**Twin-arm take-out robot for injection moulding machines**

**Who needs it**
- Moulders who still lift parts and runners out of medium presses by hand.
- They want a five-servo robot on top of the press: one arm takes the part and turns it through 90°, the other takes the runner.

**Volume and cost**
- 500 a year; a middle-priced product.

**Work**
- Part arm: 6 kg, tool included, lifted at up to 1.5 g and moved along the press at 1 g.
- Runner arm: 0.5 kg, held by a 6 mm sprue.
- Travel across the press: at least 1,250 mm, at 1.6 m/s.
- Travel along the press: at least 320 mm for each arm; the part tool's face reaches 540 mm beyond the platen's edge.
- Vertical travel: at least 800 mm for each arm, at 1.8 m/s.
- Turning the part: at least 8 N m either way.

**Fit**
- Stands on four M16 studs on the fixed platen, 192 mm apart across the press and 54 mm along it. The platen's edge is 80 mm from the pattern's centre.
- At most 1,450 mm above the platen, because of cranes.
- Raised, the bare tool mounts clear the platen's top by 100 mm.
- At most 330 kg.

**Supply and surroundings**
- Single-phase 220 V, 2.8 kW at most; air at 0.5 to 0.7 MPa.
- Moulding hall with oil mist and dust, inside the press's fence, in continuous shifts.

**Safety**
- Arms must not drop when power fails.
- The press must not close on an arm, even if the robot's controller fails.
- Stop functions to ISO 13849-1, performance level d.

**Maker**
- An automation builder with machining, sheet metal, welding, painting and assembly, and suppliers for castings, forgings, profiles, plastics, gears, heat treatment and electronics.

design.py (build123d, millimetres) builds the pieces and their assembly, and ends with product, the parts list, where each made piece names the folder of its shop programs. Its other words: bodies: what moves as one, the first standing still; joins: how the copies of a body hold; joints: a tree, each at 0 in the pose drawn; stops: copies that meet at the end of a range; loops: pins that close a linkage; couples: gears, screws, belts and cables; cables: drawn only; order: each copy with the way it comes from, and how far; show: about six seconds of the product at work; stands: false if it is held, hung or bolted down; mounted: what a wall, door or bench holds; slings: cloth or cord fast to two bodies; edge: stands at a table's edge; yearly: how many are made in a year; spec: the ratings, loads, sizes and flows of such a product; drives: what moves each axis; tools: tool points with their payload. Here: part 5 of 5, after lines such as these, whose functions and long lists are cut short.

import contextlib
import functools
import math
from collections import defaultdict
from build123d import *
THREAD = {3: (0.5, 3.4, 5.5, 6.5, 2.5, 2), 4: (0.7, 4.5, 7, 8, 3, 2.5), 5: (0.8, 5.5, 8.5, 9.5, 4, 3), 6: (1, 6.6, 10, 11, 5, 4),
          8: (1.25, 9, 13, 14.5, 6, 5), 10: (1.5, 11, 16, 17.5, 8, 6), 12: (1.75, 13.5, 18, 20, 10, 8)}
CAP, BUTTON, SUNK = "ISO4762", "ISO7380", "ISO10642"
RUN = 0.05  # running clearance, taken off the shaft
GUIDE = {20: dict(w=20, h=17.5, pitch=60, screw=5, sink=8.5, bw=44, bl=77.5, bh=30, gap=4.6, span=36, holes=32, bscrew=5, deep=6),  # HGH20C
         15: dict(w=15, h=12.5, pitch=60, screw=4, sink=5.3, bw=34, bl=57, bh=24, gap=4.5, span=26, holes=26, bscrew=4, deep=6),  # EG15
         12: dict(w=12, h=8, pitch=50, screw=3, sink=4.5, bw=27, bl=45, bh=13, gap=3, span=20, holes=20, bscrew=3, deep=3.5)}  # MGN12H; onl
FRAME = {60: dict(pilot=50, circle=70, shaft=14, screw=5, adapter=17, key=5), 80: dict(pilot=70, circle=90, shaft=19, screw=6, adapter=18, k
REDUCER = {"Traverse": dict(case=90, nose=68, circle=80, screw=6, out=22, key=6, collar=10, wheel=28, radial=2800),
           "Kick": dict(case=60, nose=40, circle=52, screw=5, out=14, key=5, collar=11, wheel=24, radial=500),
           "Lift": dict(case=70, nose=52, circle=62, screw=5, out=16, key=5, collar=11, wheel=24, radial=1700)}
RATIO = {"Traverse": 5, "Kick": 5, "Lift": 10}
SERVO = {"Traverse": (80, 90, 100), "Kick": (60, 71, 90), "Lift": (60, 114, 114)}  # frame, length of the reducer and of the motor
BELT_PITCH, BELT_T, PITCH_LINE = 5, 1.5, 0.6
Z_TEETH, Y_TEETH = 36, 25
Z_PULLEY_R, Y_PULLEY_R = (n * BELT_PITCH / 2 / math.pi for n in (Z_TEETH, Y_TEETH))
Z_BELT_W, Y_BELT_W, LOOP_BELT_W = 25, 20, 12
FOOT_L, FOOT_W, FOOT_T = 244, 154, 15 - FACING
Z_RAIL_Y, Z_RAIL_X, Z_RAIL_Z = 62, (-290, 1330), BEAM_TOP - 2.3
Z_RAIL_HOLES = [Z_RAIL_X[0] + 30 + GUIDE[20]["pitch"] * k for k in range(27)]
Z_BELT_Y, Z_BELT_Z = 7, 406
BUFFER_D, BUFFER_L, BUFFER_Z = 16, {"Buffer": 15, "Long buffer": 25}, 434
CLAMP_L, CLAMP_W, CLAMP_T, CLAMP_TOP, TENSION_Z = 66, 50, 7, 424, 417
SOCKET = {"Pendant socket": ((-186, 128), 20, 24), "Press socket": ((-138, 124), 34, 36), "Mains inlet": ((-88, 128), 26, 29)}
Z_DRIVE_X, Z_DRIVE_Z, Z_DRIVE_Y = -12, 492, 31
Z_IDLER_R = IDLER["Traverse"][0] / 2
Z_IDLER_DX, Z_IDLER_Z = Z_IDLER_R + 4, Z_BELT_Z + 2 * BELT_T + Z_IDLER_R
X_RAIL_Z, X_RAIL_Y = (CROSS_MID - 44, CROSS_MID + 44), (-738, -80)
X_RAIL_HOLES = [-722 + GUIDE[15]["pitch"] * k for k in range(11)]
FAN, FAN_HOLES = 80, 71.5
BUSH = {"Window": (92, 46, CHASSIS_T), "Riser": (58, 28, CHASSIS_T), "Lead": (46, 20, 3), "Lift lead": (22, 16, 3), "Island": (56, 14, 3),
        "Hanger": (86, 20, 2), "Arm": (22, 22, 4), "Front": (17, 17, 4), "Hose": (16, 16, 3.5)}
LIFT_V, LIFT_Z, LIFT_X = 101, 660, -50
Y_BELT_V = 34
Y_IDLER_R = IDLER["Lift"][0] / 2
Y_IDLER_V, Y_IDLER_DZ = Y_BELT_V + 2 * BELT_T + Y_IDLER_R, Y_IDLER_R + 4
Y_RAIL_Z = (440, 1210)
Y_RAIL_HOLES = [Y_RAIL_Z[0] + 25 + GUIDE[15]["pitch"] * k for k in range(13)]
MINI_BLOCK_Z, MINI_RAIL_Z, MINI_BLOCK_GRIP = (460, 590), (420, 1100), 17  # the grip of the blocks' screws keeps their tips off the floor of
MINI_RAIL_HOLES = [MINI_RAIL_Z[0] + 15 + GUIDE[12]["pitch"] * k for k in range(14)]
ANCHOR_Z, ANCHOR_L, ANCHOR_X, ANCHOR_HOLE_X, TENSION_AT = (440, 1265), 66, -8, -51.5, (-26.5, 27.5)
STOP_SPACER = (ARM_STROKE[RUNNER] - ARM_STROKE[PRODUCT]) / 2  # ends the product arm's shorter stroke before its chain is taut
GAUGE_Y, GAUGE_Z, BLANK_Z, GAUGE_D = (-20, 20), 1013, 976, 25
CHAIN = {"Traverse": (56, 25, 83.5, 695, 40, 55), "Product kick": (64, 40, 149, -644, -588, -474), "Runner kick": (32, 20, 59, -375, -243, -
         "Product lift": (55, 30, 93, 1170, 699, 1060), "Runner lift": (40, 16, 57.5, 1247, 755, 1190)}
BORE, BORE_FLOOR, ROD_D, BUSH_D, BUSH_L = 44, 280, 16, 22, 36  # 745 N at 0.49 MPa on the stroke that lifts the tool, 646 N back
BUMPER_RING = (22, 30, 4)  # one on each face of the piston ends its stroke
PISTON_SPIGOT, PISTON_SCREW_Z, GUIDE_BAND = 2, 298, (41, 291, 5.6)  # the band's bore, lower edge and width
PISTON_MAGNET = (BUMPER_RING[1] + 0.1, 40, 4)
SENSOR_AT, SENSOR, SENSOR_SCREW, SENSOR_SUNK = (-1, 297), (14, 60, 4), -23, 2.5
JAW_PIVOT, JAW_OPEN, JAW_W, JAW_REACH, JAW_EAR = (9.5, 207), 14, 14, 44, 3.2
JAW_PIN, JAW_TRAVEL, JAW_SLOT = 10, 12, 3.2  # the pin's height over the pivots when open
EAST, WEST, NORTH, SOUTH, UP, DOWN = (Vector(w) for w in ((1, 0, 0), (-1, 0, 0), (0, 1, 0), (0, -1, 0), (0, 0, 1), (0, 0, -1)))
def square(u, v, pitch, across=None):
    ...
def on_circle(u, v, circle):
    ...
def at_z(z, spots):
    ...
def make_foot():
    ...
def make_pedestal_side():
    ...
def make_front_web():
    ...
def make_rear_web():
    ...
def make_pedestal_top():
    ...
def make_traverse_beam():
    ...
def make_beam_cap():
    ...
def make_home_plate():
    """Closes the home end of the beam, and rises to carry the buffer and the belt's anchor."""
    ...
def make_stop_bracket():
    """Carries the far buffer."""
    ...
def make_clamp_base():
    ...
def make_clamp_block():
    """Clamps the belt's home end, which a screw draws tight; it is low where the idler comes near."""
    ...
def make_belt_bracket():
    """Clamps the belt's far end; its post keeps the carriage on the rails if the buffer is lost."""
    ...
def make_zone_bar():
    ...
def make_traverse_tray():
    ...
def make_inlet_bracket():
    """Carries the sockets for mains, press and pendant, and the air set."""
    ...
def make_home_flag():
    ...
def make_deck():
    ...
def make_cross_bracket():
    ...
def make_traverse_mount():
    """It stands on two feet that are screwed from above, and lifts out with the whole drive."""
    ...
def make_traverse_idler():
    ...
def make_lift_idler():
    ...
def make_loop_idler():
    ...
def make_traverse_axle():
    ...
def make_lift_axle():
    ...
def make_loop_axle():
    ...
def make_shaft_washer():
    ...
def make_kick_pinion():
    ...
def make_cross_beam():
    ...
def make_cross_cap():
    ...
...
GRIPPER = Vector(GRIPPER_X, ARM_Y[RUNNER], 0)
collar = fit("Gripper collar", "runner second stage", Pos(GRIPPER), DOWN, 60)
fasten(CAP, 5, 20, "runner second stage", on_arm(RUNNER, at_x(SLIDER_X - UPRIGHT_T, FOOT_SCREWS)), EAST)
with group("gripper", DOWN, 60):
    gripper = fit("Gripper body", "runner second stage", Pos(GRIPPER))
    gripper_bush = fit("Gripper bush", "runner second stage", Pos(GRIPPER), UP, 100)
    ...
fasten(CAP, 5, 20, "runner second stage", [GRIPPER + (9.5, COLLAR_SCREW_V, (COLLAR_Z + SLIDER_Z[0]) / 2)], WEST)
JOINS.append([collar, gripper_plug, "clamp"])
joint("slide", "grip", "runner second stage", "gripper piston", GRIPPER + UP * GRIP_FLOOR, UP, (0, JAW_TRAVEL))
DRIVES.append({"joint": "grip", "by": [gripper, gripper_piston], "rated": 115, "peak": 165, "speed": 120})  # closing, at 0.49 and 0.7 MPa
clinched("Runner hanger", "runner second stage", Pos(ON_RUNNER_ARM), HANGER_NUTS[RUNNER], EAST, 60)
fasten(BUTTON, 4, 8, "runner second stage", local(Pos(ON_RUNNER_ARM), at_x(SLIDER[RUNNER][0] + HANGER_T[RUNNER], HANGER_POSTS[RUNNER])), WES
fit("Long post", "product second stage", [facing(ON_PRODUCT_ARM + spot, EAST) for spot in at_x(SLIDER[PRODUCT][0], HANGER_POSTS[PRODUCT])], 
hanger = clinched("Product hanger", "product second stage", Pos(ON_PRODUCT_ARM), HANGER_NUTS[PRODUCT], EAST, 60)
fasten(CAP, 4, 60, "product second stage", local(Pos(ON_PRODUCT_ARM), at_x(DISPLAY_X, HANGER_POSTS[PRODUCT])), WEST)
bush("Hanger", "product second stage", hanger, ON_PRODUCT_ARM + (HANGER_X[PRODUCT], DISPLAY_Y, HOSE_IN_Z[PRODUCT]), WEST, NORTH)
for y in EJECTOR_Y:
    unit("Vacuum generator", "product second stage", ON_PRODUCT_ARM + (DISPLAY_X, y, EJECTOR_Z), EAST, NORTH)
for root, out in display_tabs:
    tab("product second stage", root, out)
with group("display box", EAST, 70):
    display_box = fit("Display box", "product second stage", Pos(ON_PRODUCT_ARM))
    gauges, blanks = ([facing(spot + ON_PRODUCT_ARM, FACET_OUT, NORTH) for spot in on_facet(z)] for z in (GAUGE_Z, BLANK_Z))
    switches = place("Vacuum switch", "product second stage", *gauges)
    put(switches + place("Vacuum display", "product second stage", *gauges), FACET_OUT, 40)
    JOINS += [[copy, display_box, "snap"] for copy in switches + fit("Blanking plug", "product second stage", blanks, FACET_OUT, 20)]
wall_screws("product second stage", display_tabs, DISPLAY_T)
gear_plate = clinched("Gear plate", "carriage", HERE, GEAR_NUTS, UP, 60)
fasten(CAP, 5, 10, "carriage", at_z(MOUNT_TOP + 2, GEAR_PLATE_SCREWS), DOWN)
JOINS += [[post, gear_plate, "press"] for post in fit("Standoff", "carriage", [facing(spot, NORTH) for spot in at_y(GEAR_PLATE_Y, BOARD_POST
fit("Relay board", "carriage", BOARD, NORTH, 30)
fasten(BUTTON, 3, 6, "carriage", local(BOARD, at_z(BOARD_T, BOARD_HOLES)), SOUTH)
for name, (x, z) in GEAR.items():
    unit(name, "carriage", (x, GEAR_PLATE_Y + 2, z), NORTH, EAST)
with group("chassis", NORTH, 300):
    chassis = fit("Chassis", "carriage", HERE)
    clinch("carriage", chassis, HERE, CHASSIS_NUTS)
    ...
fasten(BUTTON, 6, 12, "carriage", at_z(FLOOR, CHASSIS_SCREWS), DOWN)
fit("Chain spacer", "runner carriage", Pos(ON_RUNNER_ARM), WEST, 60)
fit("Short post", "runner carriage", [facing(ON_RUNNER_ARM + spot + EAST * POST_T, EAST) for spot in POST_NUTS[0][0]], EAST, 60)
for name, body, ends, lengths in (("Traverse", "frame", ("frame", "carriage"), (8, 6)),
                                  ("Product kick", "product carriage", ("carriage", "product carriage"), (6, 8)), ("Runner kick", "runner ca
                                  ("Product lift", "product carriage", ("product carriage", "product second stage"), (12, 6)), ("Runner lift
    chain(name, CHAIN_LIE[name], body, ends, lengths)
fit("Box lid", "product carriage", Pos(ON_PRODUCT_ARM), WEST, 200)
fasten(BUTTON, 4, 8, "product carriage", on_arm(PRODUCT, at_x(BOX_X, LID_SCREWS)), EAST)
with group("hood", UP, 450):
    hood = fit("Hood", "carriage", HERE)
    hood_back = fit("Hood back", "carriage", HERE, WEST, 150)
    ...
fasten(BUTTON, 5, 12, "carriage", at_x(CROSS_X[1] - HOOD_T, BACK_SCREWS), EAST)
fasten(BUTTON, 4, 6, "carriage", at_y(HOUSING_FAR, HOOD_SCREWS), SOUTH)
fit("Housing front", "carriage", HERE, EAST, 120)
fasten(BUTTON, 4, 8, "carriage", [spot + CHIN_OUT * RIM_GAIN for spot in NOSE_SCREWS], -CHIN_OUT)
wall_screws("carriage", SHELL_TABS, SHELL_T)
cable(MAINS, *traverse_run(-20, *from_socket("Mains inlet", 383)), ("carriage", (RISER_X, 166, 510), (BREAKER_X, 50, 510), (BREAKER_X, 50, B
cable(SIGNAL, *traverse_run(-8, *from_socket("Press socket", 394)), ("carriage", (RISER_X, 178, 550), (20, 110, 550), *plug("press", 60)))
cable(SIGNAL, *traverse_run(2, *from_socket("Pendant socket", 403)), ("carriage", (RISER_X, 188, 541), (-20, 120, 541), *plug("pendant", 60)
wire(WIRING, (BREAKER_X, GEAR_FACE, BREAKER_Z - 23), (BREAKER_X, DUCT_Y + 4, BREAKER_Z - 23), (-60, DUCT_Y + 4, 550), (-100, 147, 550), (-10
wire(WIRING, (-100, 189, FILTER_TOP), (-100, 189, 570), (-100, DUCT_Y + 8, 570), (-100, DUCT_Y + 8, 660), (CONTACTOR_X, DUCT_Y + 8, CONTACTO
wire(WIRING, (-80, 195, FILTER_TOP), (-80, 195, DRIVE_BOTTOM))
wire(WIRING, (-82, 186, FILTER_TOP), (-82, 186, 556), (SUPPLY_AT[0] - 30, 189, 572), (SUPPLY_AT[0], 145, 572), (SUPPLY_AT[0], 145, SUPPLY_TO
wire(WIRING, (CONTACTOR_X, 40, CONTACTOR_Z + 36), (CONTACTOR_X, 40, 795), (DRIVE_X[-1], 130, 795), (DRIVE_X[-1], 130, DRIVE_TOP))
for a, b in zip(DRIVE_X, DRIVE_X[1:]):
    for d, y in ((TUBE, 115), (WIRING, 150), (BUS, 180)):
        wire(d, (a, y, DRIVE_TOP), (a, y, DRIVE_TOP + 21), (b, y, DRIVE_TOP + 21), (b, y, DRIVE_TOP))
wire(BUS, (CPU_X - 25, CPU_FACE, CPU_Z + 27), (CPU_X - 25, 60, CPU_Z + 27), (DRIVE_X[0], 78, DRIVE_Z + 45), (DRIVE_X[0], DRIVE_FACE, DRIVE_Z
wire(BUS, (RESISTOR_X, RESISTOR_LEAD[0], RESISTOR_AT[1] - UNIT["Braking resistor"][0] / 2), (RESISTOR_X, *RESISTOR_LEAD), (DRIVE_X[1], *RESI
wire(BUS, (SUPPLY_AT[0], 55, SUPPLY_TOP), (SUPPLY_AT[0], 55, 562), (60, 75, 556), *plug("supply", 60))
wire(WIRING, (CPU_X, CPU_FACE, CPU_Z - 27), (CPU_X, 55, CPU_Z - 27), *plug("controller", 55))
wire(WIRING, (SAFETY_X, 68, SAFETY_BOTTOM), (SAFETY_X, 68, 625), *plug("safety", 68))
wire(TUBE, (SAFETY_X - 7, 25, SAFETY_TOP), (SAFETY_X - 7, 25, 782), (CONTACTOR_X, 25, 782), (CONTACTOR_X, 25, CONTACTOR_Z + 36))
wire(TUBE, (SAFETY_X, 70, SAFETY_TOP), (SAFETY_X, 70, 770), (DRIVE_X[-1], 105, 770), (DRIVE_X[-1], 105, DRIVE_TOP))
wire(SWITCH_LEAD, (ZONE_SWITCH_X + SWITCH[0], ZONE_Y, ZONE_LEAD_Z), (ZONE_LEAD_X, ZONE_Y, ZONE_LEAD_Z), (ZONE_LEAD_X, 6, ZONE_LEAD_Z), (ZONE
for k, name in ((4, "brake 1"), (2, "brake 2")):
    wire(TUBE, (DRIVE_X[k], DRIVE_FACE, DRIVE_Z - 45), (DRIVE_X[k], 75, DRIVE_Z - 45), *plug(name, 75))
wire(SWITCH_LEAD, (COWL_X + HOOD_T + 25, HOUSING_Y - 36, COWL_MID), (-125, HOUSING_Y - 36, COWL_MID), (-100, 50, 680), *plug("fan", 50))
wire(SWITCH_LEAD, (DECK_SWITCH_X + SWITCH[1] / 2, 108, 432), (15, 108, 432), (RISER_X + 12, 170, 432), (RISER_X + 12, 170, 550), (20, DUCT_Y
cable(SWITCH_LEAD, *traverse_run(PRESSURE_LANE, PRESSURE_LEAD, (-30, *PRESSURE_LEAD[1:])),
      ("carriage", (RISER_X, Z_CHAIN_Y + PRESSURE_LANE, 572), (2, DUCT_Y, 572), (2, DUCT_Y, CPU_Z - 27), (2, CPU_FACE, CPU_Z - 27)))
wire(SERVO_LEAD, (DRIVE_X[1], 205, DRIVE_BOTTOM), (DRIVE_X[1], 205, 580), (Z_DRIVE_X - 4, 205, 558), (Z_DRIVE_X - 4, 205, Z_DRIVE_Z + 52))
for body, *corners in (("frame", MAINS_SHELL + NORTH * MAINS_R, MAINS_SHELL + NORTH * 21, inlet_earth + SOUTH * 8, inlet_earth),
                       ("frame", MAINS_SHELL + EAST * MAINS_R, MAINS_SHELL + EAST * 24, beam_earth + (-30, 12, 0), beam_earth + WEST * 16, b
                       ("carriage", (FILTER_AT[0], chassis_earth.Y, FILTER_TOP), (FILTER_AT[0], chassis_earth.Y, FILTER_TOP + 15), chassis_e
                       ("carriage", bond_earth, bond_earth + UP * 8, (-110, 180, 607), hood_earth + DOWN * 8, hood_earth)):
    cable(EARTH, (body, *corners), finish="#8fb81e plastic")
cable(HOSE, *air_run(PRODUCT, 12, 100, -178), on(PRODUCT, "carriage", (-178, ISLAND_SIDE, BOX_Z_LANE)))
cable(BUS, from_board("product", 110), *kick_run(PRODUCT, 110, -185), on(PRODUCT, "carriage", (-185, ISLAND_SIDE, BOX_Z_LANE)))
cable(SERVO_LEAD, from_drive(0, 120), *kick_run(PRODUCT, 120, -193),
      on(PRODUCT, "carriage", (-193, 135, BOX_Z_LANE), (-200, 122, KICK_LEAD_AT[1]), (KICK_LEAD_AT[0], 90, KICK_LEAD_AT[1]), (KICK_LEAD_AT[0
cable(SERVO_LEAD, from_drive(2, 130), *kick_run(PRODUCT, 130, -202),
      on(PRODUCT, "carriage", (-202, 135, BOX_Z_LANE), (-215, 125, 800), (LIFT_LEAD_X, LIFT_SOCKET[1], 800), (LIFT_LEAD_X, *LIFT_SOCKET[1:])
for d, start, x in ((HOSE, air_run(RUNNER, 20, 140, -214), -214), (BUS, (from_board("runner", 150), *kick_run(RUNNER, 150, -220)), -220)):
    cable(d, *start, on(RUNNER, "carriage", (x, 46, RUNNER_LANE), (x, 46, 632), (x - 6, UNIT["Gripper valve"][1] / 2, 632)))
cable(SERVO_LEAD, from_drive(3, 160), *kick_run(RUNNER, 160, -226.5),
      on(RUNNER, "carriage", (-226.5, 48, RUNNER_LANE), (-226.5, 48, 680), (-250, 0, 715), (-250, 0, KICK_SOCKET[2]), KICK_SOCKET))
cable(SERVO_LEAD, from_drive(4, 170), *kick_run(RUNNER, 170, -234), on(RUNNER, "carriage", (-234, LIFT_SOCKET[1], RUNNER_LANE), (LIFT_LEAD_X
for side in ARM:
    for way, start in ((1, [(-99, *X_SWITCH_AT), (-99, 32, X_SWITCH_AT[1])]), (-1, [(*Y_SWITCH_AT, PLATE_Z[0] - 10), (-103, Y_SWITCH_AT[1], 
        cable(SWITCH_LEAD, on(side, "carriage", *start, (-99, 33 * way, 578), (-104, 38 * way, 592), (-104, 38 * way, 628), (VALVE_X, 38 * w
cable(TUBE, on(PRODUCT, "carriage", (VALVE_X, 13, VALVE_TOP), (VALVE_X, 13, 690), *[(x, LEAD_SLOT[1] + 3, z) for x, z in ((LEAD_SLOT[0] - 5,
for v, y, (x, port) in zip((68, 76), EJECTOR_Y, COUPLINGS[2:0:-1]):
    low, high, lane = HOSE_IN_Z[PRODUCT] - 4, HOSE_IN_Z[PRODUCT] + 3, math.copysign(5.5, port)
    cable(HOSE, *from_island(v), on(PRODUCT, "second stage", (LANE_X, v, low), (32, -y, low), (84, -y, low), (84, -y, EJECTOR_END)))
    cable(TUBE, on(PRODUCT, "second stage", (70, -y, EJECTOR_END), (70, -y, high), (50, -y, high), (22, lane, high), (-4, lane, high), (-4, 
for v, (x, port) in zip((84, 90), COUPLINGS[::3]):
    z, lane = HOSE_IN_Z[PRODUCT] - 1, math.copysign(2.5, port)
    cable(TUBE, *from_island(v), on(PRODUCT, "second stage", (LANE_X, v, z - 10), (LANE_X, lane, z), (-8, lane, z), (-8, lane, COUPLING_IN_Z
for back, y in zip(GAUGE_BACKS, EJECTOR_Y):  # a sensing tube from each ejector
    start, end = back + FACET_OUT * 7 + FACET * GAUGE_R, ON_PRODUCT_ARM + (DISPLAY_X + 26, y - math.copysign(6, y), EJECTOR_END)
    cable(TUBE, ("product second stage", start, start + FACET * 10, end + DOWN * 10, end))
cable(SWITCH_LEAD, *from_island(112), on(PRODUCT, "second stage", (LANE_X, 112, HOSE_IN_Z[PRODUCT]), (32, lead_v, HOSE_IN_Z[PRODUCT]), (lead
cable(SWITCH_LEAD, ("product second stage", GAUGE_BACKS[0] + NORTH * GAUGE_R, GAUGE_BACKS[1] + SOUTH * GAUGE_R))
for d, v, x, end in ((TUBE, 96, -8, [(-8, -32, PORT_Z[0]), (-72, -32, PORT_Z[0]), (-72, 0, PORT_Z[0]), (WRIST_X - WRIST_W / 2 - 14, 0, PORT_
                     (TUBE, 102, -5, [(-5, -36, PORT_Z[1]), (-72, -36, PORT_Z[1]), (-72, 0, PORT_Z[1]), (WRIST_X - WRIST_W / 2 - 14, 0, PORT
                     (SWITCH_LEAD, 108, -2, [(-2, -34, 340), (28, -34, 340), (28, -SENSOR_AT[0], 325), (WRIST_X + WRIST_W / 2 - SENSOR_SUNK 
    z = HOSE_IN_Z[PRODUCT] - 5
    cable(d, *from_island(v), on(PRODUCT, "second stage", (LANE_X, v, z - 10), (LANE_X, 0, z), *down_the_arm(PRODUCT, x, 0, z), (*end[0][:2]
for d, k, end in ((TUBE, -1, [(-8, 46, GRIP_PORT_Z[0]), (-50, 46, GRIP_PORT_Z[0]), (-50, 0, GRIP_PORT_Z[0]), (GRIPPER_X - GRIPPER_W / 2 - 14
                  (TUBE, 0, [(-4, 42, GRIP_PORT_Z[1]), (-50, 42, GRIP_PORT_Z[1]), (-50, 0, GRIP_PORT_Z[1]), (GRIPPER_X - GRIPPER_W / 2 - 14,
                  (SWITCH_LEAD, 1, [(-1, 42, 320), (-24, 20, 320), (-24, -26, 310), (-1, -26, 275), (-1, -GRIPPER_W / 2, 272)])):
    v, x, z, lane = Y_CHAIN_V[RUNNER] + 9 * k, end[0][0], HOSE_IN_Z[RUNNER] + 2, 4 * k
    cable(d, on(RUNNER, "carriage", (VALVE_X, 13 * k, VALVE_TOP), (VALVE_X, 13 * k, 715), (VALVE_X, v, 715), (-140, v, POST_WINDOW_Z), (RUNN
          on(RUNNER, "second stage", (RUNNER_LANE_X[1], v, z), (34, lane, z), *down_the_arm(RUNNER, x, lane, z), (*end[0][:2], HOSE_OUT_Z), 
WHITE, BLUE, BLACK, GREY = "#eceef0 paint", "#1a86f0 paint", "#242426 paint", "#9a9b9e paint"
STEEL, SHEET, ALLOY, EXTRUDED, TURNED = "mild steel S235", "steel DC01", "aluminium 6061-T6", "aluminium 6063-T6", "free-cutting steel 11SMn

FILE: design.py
MADE = {(STEEL, WHITE): ["Foot", "Pedestal side", "Front web", "Rear web", "Pedestal top", "Beam cap", "Home plate"],
        ("structural steel S355", WHITE): ["Traverse beam"],
        (STEEL, "blackened steel"): ["Deck", "Stop bracket", "Clamp base", "Clamp block", "Belt bracket", "Zone bar", "Traverse mount", "Belt anchor", "Belt plate", "Loop jaw", "Coupling plate"],
        ("cast iron", "#b9babd paint"): ["Cross bracket"],
        (SHEET, BLACK): ["Traverse tray", "Inlet bracket", "Cross tray", "Junction box", "Box floor", "Box lid", "Chain post", "Product hanger", "Runner hanger"],
        (SHEET, BLUE): ["Hood", "Hood back", "Fan cowl", "Shell tab"],
        (SHEET, "zinc steel"): ["Home flag", "Cover tab", "Chassis", "Gear plate"],
        ("ABS", "#1a86f0 plastic"): ["Housing front", "Product cover", "Runner cover", "Display box"],
        (EXTRUDED, WHITE): ["Cross beam", "First stage", "Product stage", "Runner stage"],
        (ALLOY, WHITE): ["Cross cap", "Top plate", "Stop pin"],
        (ALLOY, BLACK): ["Product plate", "Runner plate", "Lift head", "Kick shelf", "Chain spacer", "Bumper block", "Arm stop", "Fixed anchor", "Moving anchor", "Long post", "Short post"],
        (ALLOY, GREY): ["Wrist body", "Wrist flange", "Tool plate", "Gripper collar"],
        (ALLOY, "#4a4b4e paint"): ["Gripper body"],
        ("ductile iron", "blackened steel"): ["Rack guide"],
        (ALLOY, "aluminium"): ["Traverse idler", "Lift idler", "Loop idler", "Wrist piston", "Cylinder plug", "Gripper plug"],
        (TURNED, "blackened steel"): ["Shaft washer"],
        ("steel C45", "blackened steel"): ["Rack", "Wrist rack"],
        ("quenched and tempered steel 42CrMo4", "blackened steel"): ["Traverse axle", "Lift axle", "Loop axle"],
        ("case-hardening steel 16MnCr5", "blackened steel"): ["Kick pinion", "Wrist pinion"],
        ("steel C45", "zinc steel"): ["Jaw"],
        ("stainless steel 303", "stainless steel"): ["Gripper piston"],
        ("phosphor bronze", "bronze"): ["Rod bush", "Gripper bush"],
        ("FR4", "green plastic"): ["Relay board"]}


def buy(names, description, finish, **more):
    for name in [names] if isinstance(names, str) else names:
        BOUGHT[name] = {"bought": description, "finish": finish, **more}


def thread(size, spots, depth, male=False):
    """Threads that start at the spots and run depth along z."""
    return [{"male": male, "d": size, "pitch": THREAD[size][0], "from": list(spot), "to": [*spot[:2], spot[2] + depth]} for spot in spots]


for size, series, rails in ((20, "HGH20CA, 27 kN a block", ["Traverse rail"]), (15, "EG15", ["Kick rail", "Lift rail"]), (12, "MGN12H", ["Telescope rail"])):
    g = GUIDE[size]
    buy(rails, f"linear guide {series}, rail and ball blocks", "steel", material="bearing steel 100Cr6")
    buy(f"Block {size}", f"linear guide {series}, rail and ball blocks", "blackened steel", material="bearing steel 100Cr6", threads=thread(g["bscrew"], at_z(g["bh"], square(0, 0, g["span"], g["holes"])), -g["deep"]))
for axis, grams in (("Traverse", (2400, 600, 200)), ("Kick", (800, 200, 80)), ("Lift", (1400, 260, 200))):
    frame, length, _ = SERVO[axis]
    f, r = FRAME[frame], REDUCER[axis]
    name = f"planetary reducer {r['case']} x {length}, {RATIO[axis]}:1, keyed input and output, {r['radial']} N radial"
    buy(f"{axis} reducer case", name, "aluminium", grams=grams[0],
        threads=thread(r["screw"], at_z(0, on_circle(0, 0, r["circle"])), -12) + thread(f["screw"], at_z(-length, on_circle(0, 0, f["circle"])), 12))
    buy(f"{axis} reducer output", name, "steel", grams=grams[1], threads=thread(6, [(0, 0, r["collar"] + r["wheel"] - 0.5)], -16))
    buy(f"{axis} reducer input", name, "steel", grams=grams[2])
for kind, name, grams in (("Traverse", "750 W 2.4 N m", (2300, 600)), ("Kick", "400 W 1.27 N m", (1000, 320)), ("Lift", "400 W 1.27 N m with 24 V spring brake of 1.5 N m", (1450, 320))):
    buy(f"{kind} motor", f"AC servo motor 220 V {name}, 3000 rpm rated, 6000 at most, absolute multi-turn encoder", BLACK, grams=grams[0])
    buy(f"{kind} rotor", f"AC servo motor 220 V {name}, 3000 rpm rated, 6000 at most, absolute multi-turn encoder", "steel", grams=grams[1])
for kind, teeth, width in (("Traverse", Z_TEETH, Z_BELT_W), ("Lift", Y_TEETH, Y_BELT_W)):
    buy(f"{kind} pulley", f"timing pulley AT5, {teeth} teeth, bored with keyway", "aluminium", material=ALLOY)
    buy([f"{kind} belt", f"{kind} belt wrap"], f"toothed belt AT5 x {width}, open, high-flex steel cords", "black rubber", material="TPU")
buy("Loop belt", f"toothed belt AT5 x {LOOP_BELT_W}, endless, high-flex steel cords", "black rubber", material="TPU")
for name, (width, high, radius, *_) in CHAIN.items():
    buy(f"{name} chain", f"closed cable chain {width} x {high}, bend radius {radius - high / 2:g}", "#29292b plastic", material="PA6-GF30")
for name, description, grams in (("Servo drive", "servo drive 220 V, to 750 W, 15 A peak, with safe torque off and dynamic brake", 900), ("Motion controller", "five-axis motion controller 24 V 8 W, with inputs and outputs", 420),
                                 ("Safety relay", "two-channel safety relay 24 V, PL e, for stop, gate and enabling switch, with reset, feedback and outputs delayed by 0.5 s", 320),
                                 ("Contactor", "contactor 25 A with mirror contact, 24 V coil", 340), ("Circuit breaker", "circuit breaker 16 A, two poles", 230), ("Power supply", "power supply 220 V to 24 V 150 W, fused", 480),
                                 ("Mains filter", "mains filter 250 V 16 A", 250), ("Braking resistor", "braking resistor 50 ohm 100 W", 110), ("Valve island", "island of five 24 V solenoid valves, with inputs", 520),
                                 ("Gripper valve", "5/2 solenoid valve 24 V 2 W, with inputs", 110), ("Input module", "bus module 24 V with four inputs", 90),
                                 ("Vacuum generator", "vacuum ejector 30 Nl/min", 60), ("Filter regulator", "air filter and regulator with pressure switch, 0.7 MPa", 280)):
    buy(name, description, "#55575a plastic", grams=grams)
buy("Fan", "fan 80 x 25, 24 V 2 W", "black plastic", grams=80, threads=thread(4, at_z(0, square(0, 0, FAN_HOLES)), 25))
buy("Fan filter", "filter for a fan of 80, frame with snap-on grille and oil-mist mat", "black plastic", grams=40)
for name, description, grams in (("Mains inlet", "three pins, 250 V 20 A, earth leading", 80), ("Press socket", "26 poles, 24 V", 130), ("Pendant socket", "19 poles, 24 V", 50)):
    buy(name, f"keyed circular panel connector {SOCKET[name][1]}, {description}, with closed backshell and cord grip", "aluminium", grams=grams)
for face in ("Front", "Top"):
    buy(f"{face} switch", f"inductive proximity switch 24 V, 5 mm, {face.lower()} sensing", "#e8821e plastic", grams=20)
buy("Earth lug", "crimped ring terminal M4 for 2.5 mm2, with serrated washer", "nickel", material="copper")
buy("Ring magnet", "bonded ring magnet 40 x 30 x 4", "blackened steel", grams=13)
buy("Piston bumper", "rubber bumper ring {1} x {0} x {2}, 90 Shore A".format(*BUMPER_RING), "black rubber", material="rubber NBR")
buy("Guide band", f"split piston guide ring {BORE} x {GUIDE_BAND[0]} x {GUIDE_BAND[2]}", "#6b4a2b plastic", material="PTFE", flexible=True)
buy(f"Dowel 3x{JAW_W}", f"hardened dowel pin ISO 8734, 3 m6 x {JAW_W}, 60 HRC", "steel", material="bearing steel 100Cr6")
buy("Wrist sensor", "twin reed switch 24 V", "black plastic", grams=6)
buy("Gripper sensor", "reed switch 24 V", "#e8821e plastic", grams=2)
buy("Vacuum switch", "digital vacuum switch 24 V", "#d8dadc plastic", grams=25)
buy("Vacuum display", "digital vacuum switch 24 V", "black plastic", grams=1)
for name, (length, width, _) in BUSH.items():
    buy(f"{name} bush", f"rubber cable grommet{', split, with strain relief' * (name == 'Window')}, push-in, for a hole of {length} x {width}", "black rubber", material="rubber EPDM")
buy("Blanking plug", "snap-in blanking plug 18", "#1a86f0 plastic", material="PA6")
for name, length in BUFFER_L.items():
    buy(name, f"urethane buffer {BUFFER_D} x {length} with M6 stud", "black rubber", grams=3 + length // 4, threads=thread(6, [(0, 0, 0)], -8, True))
buy("Stop spacer", f"hexagon spacer M6 x {STOP_SPACER:g}, male and female", "zinc steel", material=TURNED, threads=thread(6, [(0, 0, 0)], -10, True) + thread(6, [(0, 0, STOP_SPACER)], -12))
buy("Air fitting", "push-in air fitting M5 with restrictor, 4 mm tube", "nickel", material="brass C360", threads=thread(5, [(0, 0, 0)], -4, True))
buy("Tool coupling", "push-in bulkhead coupling M8, 4 mm tube", "nickel", material="brass C360", threads=thread(8, [(0, 0, 0)], -16, True))
for name, size in (("Standoff", "STANDOFF M3x8"), ("Thin nut M8", "ISO4035 M8"), ("Rod magnet", "MAGNET {}x{}".format(*GRIP_MAGNET)), ("Pad", "FOOT 10x3")):
    BOUGHT[name] = {"bought": size}


def copies(name, piece):
    return [where * piece for where in PLACES[name]]


if __name__ == "__main__":
    assembly = Compound(children=[
        *copies("Foot", make_foot()),  # Foot
        *copies("Pedestal side", make_pedestal_side()),  # Pedestal side
        *copies("Front web", make_front_web()),  # Front web
        *copies("Rear web", make_rear_web()),  # Rear web
        *copies("Pedestal top", make_pedestal_top()),  # Pedestal top
        *copies("Traverse beam", make_traverse_beam()),  # Traverse beam
        *copies("Beam cap", make_beam_cap()),  # Beam cap
        *copies("Home plate", make_home_plate()),  # Home plate
        *copies("Traverse tray", make_traverse_tray()),  # Traverse tray
        *copies("Home flag", make_home_flag()),  # Home flag
        *copies("Inlet bracket", make_inlet_bracket()),  # Inlet bracket
        *copies("Deck", make_deck()),  # Deck
        *copies("Traverse mount", make_traverse_mount()),  # Traverse mount
        *copies("Shaft washer", make_shaft_washer()),  # Shaft washer
        *copies("Traverse idler", make_traverse_idler()),  # Traverse idler
        *copies("Traverse axle", make_traverse_axle()),  # Traverse axle
        *copies("Cross bracket", make_cross_bracket()),  # Cross bracket
        *copies("Stop bracket", make_stop_bracket()),  # Stop bracket
        *copies("Clamp base", make_clamp_base()),  # Clamp base
        *copies("Clamp block", make_clamp_block()),  # Clamp block
        *copies("Belt bracket", make_belt_bracket()),  # Belt bracket
        *copies("Zone bar", make_zone_bar()),  # Zone bar
        *copies("Cross beam", make_cross_beam()),  # Cross beam
        *copies("Rack", make_rack()),  # Rack
        *copies("Cross tray", make_cross_tray()),  # Cross tray
        *copies("Runner plate", make_runner_plate()),  # Runner plate
        *copies("Bumper block", make_bumper_block()),  # Bumper block
        *copies("Cover tab", make_cover_tab()),  # Cover tab
        *copies("Chain post", make_chain_post()),  # Chain post
        *copies("Lift head", make_lift_head()),  # Lift head
        *copies("Lift idler", make_lift_idler()),  # Lift idler
        *copies("Lift axle", make_lift_axle()),  # Lift axle
        *copies("Product plate", make_product_plate()),  # Product plate
        *copies("Junction box", make_junction_box()),  # Junction box
        *copies("Box floor", make_box_floor()),  # Box floor
        *copies("Cross cap", make_cross_cap()),  # Cross cap
        *copies("Stop pin", make_stop_pin()),  # Stop pin
        *copies("Kick shelf", make_kick_shelf()),  # Kick shelf
        *copies("Kick pinion", make_kick_pinion()),  # Kick pinion
        *copies("First stage", make_first_stage()),  # First stage
        *copies("Arm stop", make_arm_stop()),  # Arm stop
        *copies("Runner stage", make_runner_stage()),  # Runner stage
        *copies("Moving anchor", make_moving_anchor()),  # Moving anchor
        *copies("Top plate", make_top_plate()),  # Top plate
        *copies("Belt anchor", make_belt_anchor()),  # Belt anchor
        *copies("Loop idler", make_loop_idler()),  # Loop idler
        *copies("Loop axle", make_loop_axle()),  # Loop axle
        *copies("Loop jaw", make_loop_jaw()),  # Loop jaw
        *copies("Fixed anchor", make_fixed_anchor()),  # Fixed anchor
        *copies("Belt plate", make_belt_plate()),  # Belt plate
        *copies("Runner cover", make_runner_cover()),  # Runner cover
        *copies("Product stage", make_product_stage()),  # Product stage
        *copies("Product cover", make_product_cover()),  # Product cover
        *copies("Wrist body", make_wrist_body()),  # Wrist body
        *copies("Rod bush", make_rod_bush()),  # Rod bush
        *copies("Wrist rack", make_wrist_rack()),  # Wrist rack
        *copies("Rack guide", make_rack_guide()),  # Rack guide
        *copies("Wrist piston", make_wrist_piston()),  # Wrist piston
        *copies("Cylinder plug", make_cylinder_plug()),  # Cylinder plug
        *copies("Wrist flange", make_wrist_flange()),  # Wrist flange
        *copies("Tool plate", make_tool_plate()),  # Tool plate
        *copies("Wrist pinion", make_wrist_pinion()),  # Wrist pinion
        *copies("Coupling plate", make_coupling_plate()),  # Coupling plate
        *copies("Gripper collar", make_gripper_collar()),  # Gripper collar
        *copies("Gripper body", make_gripper_body()),  # Gripper body
        *copies("Gripper bush", make_gripper_bush()),  # Gripper bush
        *copies("Gripper piston", make_gripper_piston()),  # Gripper piston
        *copies("Gripper plug", make_gripper_plug()),  # Gripper plug
        *copies("Jaw", make_jaw()),  # Jaw
        *copies("Short post", make_short_post()),  # Short post
        *copies("Runner hanger", make_runner_hanger()),  # Runner hanger
        *copies("Long post", make_long_post()),  # Long post
        *copies("Product hanger", make_product_hanger()),  # Product hanger
        *copies("Display box", make_display_box()),  # Display box
        *copies("Gear plate", make_gear_plate()),  # Gear plate
        *copies("Relay board", make_relay_board()),  # Relay board
        *copies("Chassis", make_chassis()),  # Chassis
        *copies("Chain spacer", make_chain_spacer()),  # Chain spacer
        *copies("Box lid", make_box_lid()),  # Box lid
        *copies("Hood", make_hood()),  # Hood
        *copies("Hood back", make_hood_back()),  # Hood back
        *copies("Fan cowl", make_fan_cowl()),  # Fan cowl
        *copies("Shell tab", make_shell_tab()),  # Shell tab
        *copies("Housing front", make_housing_front()),  # Housing front
        *copies("Traverse rail", make_rail(20, Z_RAIL_X, Z_RAIL_HOLES)),  # Traverse rail
        *copies("Buffer", make_buffer("Buffer")),  # Buffer
        *copies("Mains inlet", make_socket("Mains inlet")),  # Mains inlet
        *copies("Press socket", make_socket("Press socket")),  # Press socket
        *copies("Pendant socket", make_socket("Pendant socket")),  # Pendant socket
        *copies("Filter regulator", make_unit("Filter regulator")),  # Filter regulator
        *copies("Earth lug", make_earth_lug()),  # Earth lug
        *copies("Block 20", make_guide_block(20)),  # Block 20
        *copies("Front switch", make_switch()),  # Front switch
        *copies("Traverse reducer case", make_reducer_case("Traverse")),  # Traverse reducer case
        *copies("Traverse reducer output", make_reducer_output("Traverse")),  # Traverse reducer output
        *copies("Traverse reducer input", make_reducer_input("Traverse")),  # Traverse reducer input
        *copies("Traverse pulley", make_pulley(Z_TEETH, "Traverse")),  # Traverse pulley
        *copies("Traverse motor", make_motor("Traverse")),  # Traverse motor
        *copies("Traverse rotor", make_rotor(80)),  # Traverse rotor
        *copies("Long buffer", make_buffer("Long buffer")),  # Long buffer
        *copies("Traverse belt", make_belt_run(Z_BELT_X[1] - Z_BELT_X[0], Z_BELT_W, CLAMP_L)),  # Traverse belt
        *copies("Traverse belt wrap", make_belt_wrap(Z_PULLEY_R, Z_IDLER_R, Z_IDLER_DX, Z_DRIVE_Z - Z_BELT_Z - BELT_T, Z_BELT_W)),  # Traverse belt wrap
        *copies("Kick rail", make_rail(15, X_RAIL_Y, X_RAIL_HOLES)),  # Kick rail
        *copies("Block 15", make_guide_block(15)),  # Block 15
        *copies("Top switch", make_switch()),  # Top switch
        *copies("Lead bush", make_bush("Lead")),  # Lead bush
        *copies("Lift reducer case", make_reducer_case("Lift")),  # Lift reducer case
        *copies("Lift reducer output", make_reducer_output("Lift")),  # Lift reducer output
        *copies("Lift reducer input", make_reducer_input("Lift")),  # Lift reducer input
        *copies("Lift pulley", make_pulley(Y_TEETH, "Lift")),  # Lift pulley
        *copies("Lift motor", make_motor("Lift")),  # Lift motor
        *copies("Lift rotor", make_rotor(60)),  # Lift rotor
        *copies("Island bush", make_bush("Island")),  # Island bush
        *copies("Lift lead bush", make_bush("Lift lead")),  # Lift lead bush
        *copies("Valve island", make_unit("Valve island")),  # Valve island
        *copies("Pad", make_pad()),  # Pad
        *copies("Gripper valve", make_unit("Gripper valve")),  # Gripper valve
        *copies("Kick reducer case", make_reducer_case("Kick")),  # Kick reducer case
        *copies("Kick reducer output", make_reducer_output("Kick")),  # Kick reducer output
        *copies("Kick reducer input", make_reducer_input("Kick")),  # Kick reducer input
        *copies("Kick motor", make_motor("Kick")),  # Kick motor
        *copies("Kick rotor", make_rotor(60)),  # Kick rotor
        *copies("Input module", make_unit("Input module")),  # Input module
        *copies("Block 12", make_guide_block(12)),  # Block 12
        *copies("Lift rail", make_rail(15, Y_RAIL_Z, Y_RAIL_HOLES)),  # Lift rail
        *copies("Hose bush", make_bush("Hose")),  # Hose bush
        *copies("Telescope rail", make_rail(12, MINI_RAIL_Z, MINI_RAIL_HOLES)),  # Telescope rail
        *copies("Loop belt", make_loop_belt()),  # Loop belt
        *copies("Lift belt", make_belt_run(ANCHOR_Z[1] - ANCHOR_Z[0] + ANCHOR_L, Y_BELT_W, ANCHOR_L)),  # Lift belt
        *copies("Lift belt wrap", make_belt_wrap(Y_PULLEY_R, Y_IDLER_R, Y_IDLER_DZ, LIFT_V - Y_BELT_V - BELT_T, Y_BELT_W)),  # Lift belt wrap
        *copies("Stop spacer", make_stop_spacer()),  # Stop spacer
        *copies("Arm bush", make_bush("Arm")),  # Arm bush
        *copies("Front bush", make_bush("Front")),  # Front bush
        *copies("Ring magnet", make_ring(*PISTON_MAGNET)),  # Ring magnet
        *copies("Piston bumper", make_ring(*BUMPER_RING)),  # Piston bumper
        *copies("Guide band", make_ring(GUIDE_BAND[0], BORE - RUN, GUIDE_BAND[2])),  # Guide band
        *copies("Wrist sensor", make_sensor(*SENSOR, SENSOR_SCREW, 0)),  # Wrist sensor
        *copies("Air fitting", make_fitting(5, 8, 14, 4)),  # Air fitting
        *copies("Tool coupling", make_fitting(8, 12, 14, 16)),  # Tool coupling
        *copies("Rod magnet", make_disc(*GRIP_MAGNET)),  # Rod magnet
        *copies("Gripper sensor", make_sensor(*GRIP_SENSOR, GRIP_SENSOR_SCREW, GRIP_SENSOR_SET)),  # Gripper sensor
        *copies("Hanger bush", make_bush("Hanger")),  # Hanger bush
        *copies("Vacuum generator", make_unit("Vacuum generator")),  # Vacuum generator
        *copies("Vacuum switch", make_panel_insert(30, GAUGE_D, 20, 4)),  # Vacuum switch
        *copies("Vacuum display", make_display()),  # Vacuum display
        *copies("Blanking plug", make_panel_insert(28, 18, 6, 1)),  # Blanking plug
        *copies("Motion controller", make_unit("Motion controller")),  # Motion controller
        *copies("Contactor", make_unit("Contactor")),  # Contactor
        *copies("Circuit breaker", make_unit("Circuit breaker")),  # Circuit breaker
        *copies("Safety relay", make_unit("Safety relay")),  # Safety relay
        *copies("Window bush", make_bush("Window")),  # Window bush
        *copies("Riser bush", make_bush("Riser")),  # Riser bush
        *copies("Power supply", make_unit("Power supply")),  # Power supply
        *copies("Mains filter", make_unit("Mains filter")),  # Mains filter
        *copies("Braking resistor", make_unit("Braking resistor")),  # Braking resistor
        *copies("Servo drive", make_unit("Servo drive")),  # Servo drive
        *copies("Traverse chain", make_chain("Traverse")),  # Traverse chain
        *copies("Product kick chain", make_chain("Product kick")),  # Product kick chain
        *copies("Runner kick chain", make_chain("Runner kick")),  # Runner kick chain
        *copies("Product lift chain", make_chain("Product lift")),  # Product lift chain
        *copies("Runner lift chain", make_chain("Runner lift")),  # Runner lift chain
        *copies("Fan filter", make_fan_filter()),  # Fan filter
        *copies("Fan", make_fan()),  # Fan
        *copies("Bearing 6201 inner", make_bearing_ring("6201", outer=False)),  # Bearing 6201 inner
        *copies("Bearing 6201 outer", make_bearing_ring("6201", outer=True)),  # Bearing 6201 outer
        *copies("Bearing 6900 inner", make_bearing_ring("6900", outer=False)),  # Bearing 6900 inner
        *copies("Bearing 6900 outer", make_bearing_ring("6900", outer=True)),  # Bearing 6900 outer
        *copies("Button screw M3x6", make_screw(BUTTON, 3, 6)),  # Button screw M3x6
        *copies("Button screw M3x8", make_screw(BUTTON, 3, 8)),  # Button screw M3x8
        *copies("Button screw M3x10", make_screw(BUTTON, 3, 10)),  # Button screw M3x10
        *copies("Button screw M4x6", make_screw(BUTTON, 4, 6)),  # Button screw M4x6
        *copies("Button screw M4x8", make_screw(BUTTON, 4, 8)),  # Button screw M4x8
        *copies("Button screw M4x10", make_screw(BUTTON, 4, 10)),  # Button screw M4x10
        *copies("Button screw M4x12", make_screw(BUTTON, 4, 12)),  # Button screw M4x12
        *copies("Button screw M4x25", make_screw(BUTTON, 4, 25)),  # Button screw M4x25
        *copies("Button screw M5x8", make_screw(BUTTON, 5, 8)),  # Button screw M5x8
        *copies("Button screw M5x12", make_screw(BUTTON, 5, 12)),  # Button screw M5x12
        *copies("Button screw M5x16", make_screw(BUTTON, 5, 16)),  # Button screw M5x16
        *copies("Button screw M6x12", make_screw(BUTTON, 6, 12)),  # Button screw M6x12
        *copies("Button screw M6x40", make_screw(BUTTON, 6, 40)),  # Button screw M6x40
        *copies("Button screw M6x70", make_screw(BUTTON, 6, 70)),  # Button screw M6x70
        *copies("Button screw M8x35", make_screw(BUTTON, 8, 35)),  # Button screw M8x35
        *copies("Cap screw M3x8", make_screw(CAP, 3, 8)),  # Cap screw M3x8
        *copies("Cap screw M3x20", make_screw(CAP, 3, 20)),  # Cap screw M3x20
        *copies("Cap screw M4x10", make_screw(CAP, 4, 10)),  # Cap screw M4x10
        *copies("Cap screw M4x12", make_screw(CAP, 4, 12)),  # Cap screw M4x12
        *copies("Cap screw M4x16", make_screw(CAP, 4, 16)),  # Cap screw M4x16
        *copies("Cap screw M4x20", make_screw(CAP, 4, 20)),  # Cap screw M4x20
        *copies("Cap screw M4x25", make_screw(CAP, 4, 25)),  # Cap screw M4x25
        *copies("Cap screw M4x40", make_screw(CAP, 4, 40)),  # Cap screw M4x40
        *copies("Cap screw M4x50", make_screw(CAP, 4, 50)),  # Cap screw M4x50
        *copies("Cap screw M4x60", make_screw(CAP, 4, 60)),  # Cap screw M4x60
        *copies("Cap screw M5x10", make_screw(CAP, 5, 10)),  # Cap screw M5x10
        *copies("Cap screw M5x12", make_screw(CAP, 5, 12)),  # Cap screw M5x12
        *copies("Cap screw M5x14", make_screw(CAP, 5, 14)),  # Cap screw M5x14
        *copies("Cap screw M5x16", make_screw(CAP, 5, 16)),  # Cap screw M5x16
        *copies("Cap screw M5x20", make_screw(CAP, 5, 20)),  # Cap screw M5x20
        *copies("Cap screw M5x25", make_screw(CAP, 5, 25)),  # Cap screw M5x25
        *copies("Cap screw M6x16", make_screw(CAP, 6, 16)),  # Cap screw M6x16
        *copies("Cap screw M6x20", make_screw(CAP, 6, 20)),  # Cap screw M6x20
        *copies("Cap screw M6x25", make_screw(CAP, 6, 25)),  # Cap screw M6x25
        *copies("Cap screw M6x30", make_screw(CAP, 6, 30)),  # Cap screw M6x30

        *copies("Cap screw M6x35", make_screw(CAP, 6, 35)),  # Cap screw M6x35
        *copies("Cap screw M8x25", make_screw(CAP, 8, 25)),  # Cap screw M8x25
        *copies("Cap screw M10x25", make_screw(CAP, 10, 25)),  # Cap screw M10x25
        *copies("Cap screw M12x30", make_screw(CAP, 12, 30)),  # Cap screw M12x30
        *copies("Clinch nut M4", make_clinch_nut()),  # Clinch nut M4
        *copies("Countersunk screw M5x16", make_screw(SUNK, 5, 16)),  # Countersunk screw M5x16
        *copies("Countersunk screw M5x20", make_screw(SUNK, 5, 20)),  # Countersunk screw M5x20
        *copies("Countersunk screw M6x16", make_screw(SUNK, 6, 16)),  # Countersunk screw M6x16
        *copies("Dowel 3x14", make_dowel(3, 14)),  # Dowel 3x14
        *copies("Dowel 4x30", make_dowel(4, 30)),  # Dowel 4x30
        *copies("Dowel 5x35", make_dowel(5, 35)),  # Dowel 5x35
        *copies("Dowel 6x12", make_dowel(6, 12)),  # Dowel 6x12
        *copies("Dowel 6x18", make_dowel(6, 18)),  # Dowel 6x18
        *copies("Dowel 8x24", make_dowel(8, 24)),  # Dowel 8x24
        *copies("Dowel 10x28", make_dowel(10, 28)),  # Dowel 10x28
        *copies("Dowel 10x55", make_dowel(10, 55)),  # Dowel 10x55
        *copies("Lock nut M6", make_nut(6, 10, 5.2, 1.8)),  # Lock nut M6
        *copies("O-ring 7x2.5", make_o_ring(7, 2.5)),  # O-ring 7x2.5
        *copies("O-ring 7.3x1.5", make_o_ring(7.3, 1.5)),  # O-ring 7.3x1.5
        *copies("O-ring 12.5x2", make_o_ring(12.5, 2)),  # O-ring 12.5x2
        *copies("O-ring 16.5x2", make_o_ring(16.5, 2)),  # O-ring 16.5x2
        *copies("O-ring 18.5x2", make_o_ring(18.5, 2)),  # O-ring 18.5x2
        *copies("O-ring 39.5x2.5", make_o_ring(39.5, 2.5)),  # O-ring 39.5x2.5
        *copies("O-ring 41.5x2.5", make_o_ring(41.5, 2.5)),  # O-ring 41.5x2.5
        *copies("Standoff", make_ring(3, 4.2, 8)),  # Standoff
        *copies("Thin nut M8", make_nut(8, 13, 4)),  # Thin nut M8
        *copies("Washer M6", make_ring(6.4, 12, 1.6)),  # Washer M6
        *copies("Washer M8", make_ring(8.4, 16, 1.6)),  # Washer M8
    ])

product = {
    "name": "Five-servo twin-arm take-out robot",
    "yearly": 500,
    "pieces": {name: {"folder": name.lower().replace(" ", "_"), "material": material, "finish": finish} for (material, finish), names in MADE.items() for name in names} | BOUGHT,
    "bodies": BODIES,
    "joins": JOINS,
    "joints": JOINTS,
    "couples": COUPLES,
    "loops": LOOPS,
    "slings": SLINGS,
    "stops": [{"joint": "flip piston", "at": 0, "between": [bumpers[0], wrist]}, {"joint": "flip piston", "at": FLIP_STROKE, "between": [bumpers[1], cylinder_plug]},
              {"joint": "grip", "at": 0, "between": [gripper_piston, gripper_bush]}, {"joint": "grip", "at": JAW_TRAVEL, "between": jaws}],
    "drives": DRIVES,
    "tools": [{"on": tool_plate, "at": list(TOOL_POINT), "payload_kg": 6},
              {"on": gripper, "at": list(GRIPPER + UP * (JAW_PIVOT[1] - JAW_REACH)), "payload_kg": 0.5}],
    # 220 V, 13 A at most: mains inlet, 16 A breaker, filter, contactor, five servo drives; before the contactor, the drives' control supply and the 24 V supply.
    # Earth: from the mains inlet to its bracket and the beam, by the mains cable to filter, chassis and hood, and by each motor's cable to its case.
    # 24 V, 6 A, with a 4 A fuse on the relay board: from there controller, safety relay, pendant, fan, both brakes (0.3 A each), and the valves and sensors of both carriages.
    # Drives 1 to 5 feed the product kick, traverse, product lift, runner kick and runner lift motors (15 A peak at 750 W, 8.5 A at 400 W).
    # Each has one cable for power and encoder, with two more cores for a lift's brake. The braking resistor lies on their common link.
    # The traverse's home and overtravel switch and the regulator's pressure switch go to the controller. The home switches of kick and lift go to the input module on the product carriage,
    # and to the gripper valve's inputs on the runner carriage; the wrist's and the vacuum switches go to the island's inputs, the gripper's to its valve's.
    # One cable a carriage brings these to the board by bus, and the lift's home switch (arm up) on a core of its own as well.
    # Pendant: supply, a data pair to the controller, reset, and two channels each for its stop button and enabling switch.
    # Stop: the buttons of pendant and press, and the gate, reach the safety relay in two channels; further contacts of the pendant's button stop the press.
    # At once the relay drops the press's permits and the drives brake under power (0.4 s from full speed). After 0.5 s it takes their torque off, and drops
    # contactor and lift brakes. It watches the contactor's mirror contact, and needs a reset. Without mains the drives short their motors, which brakes them.
    # Press: mould open and closed, ejector forward and back come in; cycle, eject and retract are permitted by a relay each.
    # Mould free is wired, not programmed: both arms up, or the zone switch over its bar.
    # Air, 0.5 to 0.7 MPa, from the regulator: to the gripper valve, and to the island for the wrist, two ejectors and two tool grippers.
    "cables": CABLES,
    "order": BENCHES[0],
    # The controller keeps the two carriages apart, and holds the runner arm clear of the traverse beam while it is down.
    # Belts, pinions and arms run open: the robot works inside the fence of its press, which isn't drawn.
    "show": [{"move": {"product kick": -260, "runner kick": -60}, "seconds": 0.6},
             {"move": {"product lift": 420, "runner lift": 420}, "seconds": 0.8},
             {"move": {"product kick": -300, "runner kick": -20}, "seconds": 0.3},
             {"move": {"grip": JAW_TRAVEL}, "seconds": 0.2},
             {"move": {"product kick": -240, "runner kick": -80}, "seconds": 0.3},
             {"move": {"product lift": 0, "runner lift": 0}, "seconds": 0.8},
             {"move": {"traverse": 600}, "seconds": 0.7},
             {"move": {"grip": 0}, "seconds": 0.2},
             {"move": {"traverse": 1150, "flip piston": FLIP_STROKE}, "seconds": 0.7},
             {"move": {"product lift": 380}, "seconds": 0.7},
             {"move": {"product lift": 0}, "seconds": 0.6},
             {"move": {"traverse": 0, "flip piston": 0, "product kick": 0, "runner kick": 0}, "seconds": 1.1}],
    "stands": False,
    "mounted": [foot],  # on four M16 studs of the press's fixed platen
    "edge": [0, -1, FOOT_W / 2 + 3],  # the platen's edge, beyond which the arms go down into the mould
    "spec": {"grams": 298000, "volts": 220, "watts": 2800, "size": [None, None, 1317],
             "loads": [{"on": tool_plate, "newtons": 150, "way": list(DOWN), "at": list(TOOL_POINT)},  # the payload while it is lifted at 1.5 g
                       {"on": tool_plate, "newtons": 60, "way": list(SOUTH), "at": list(TOOL_POINT)}]},  # and while it is kicked at 1 g
}
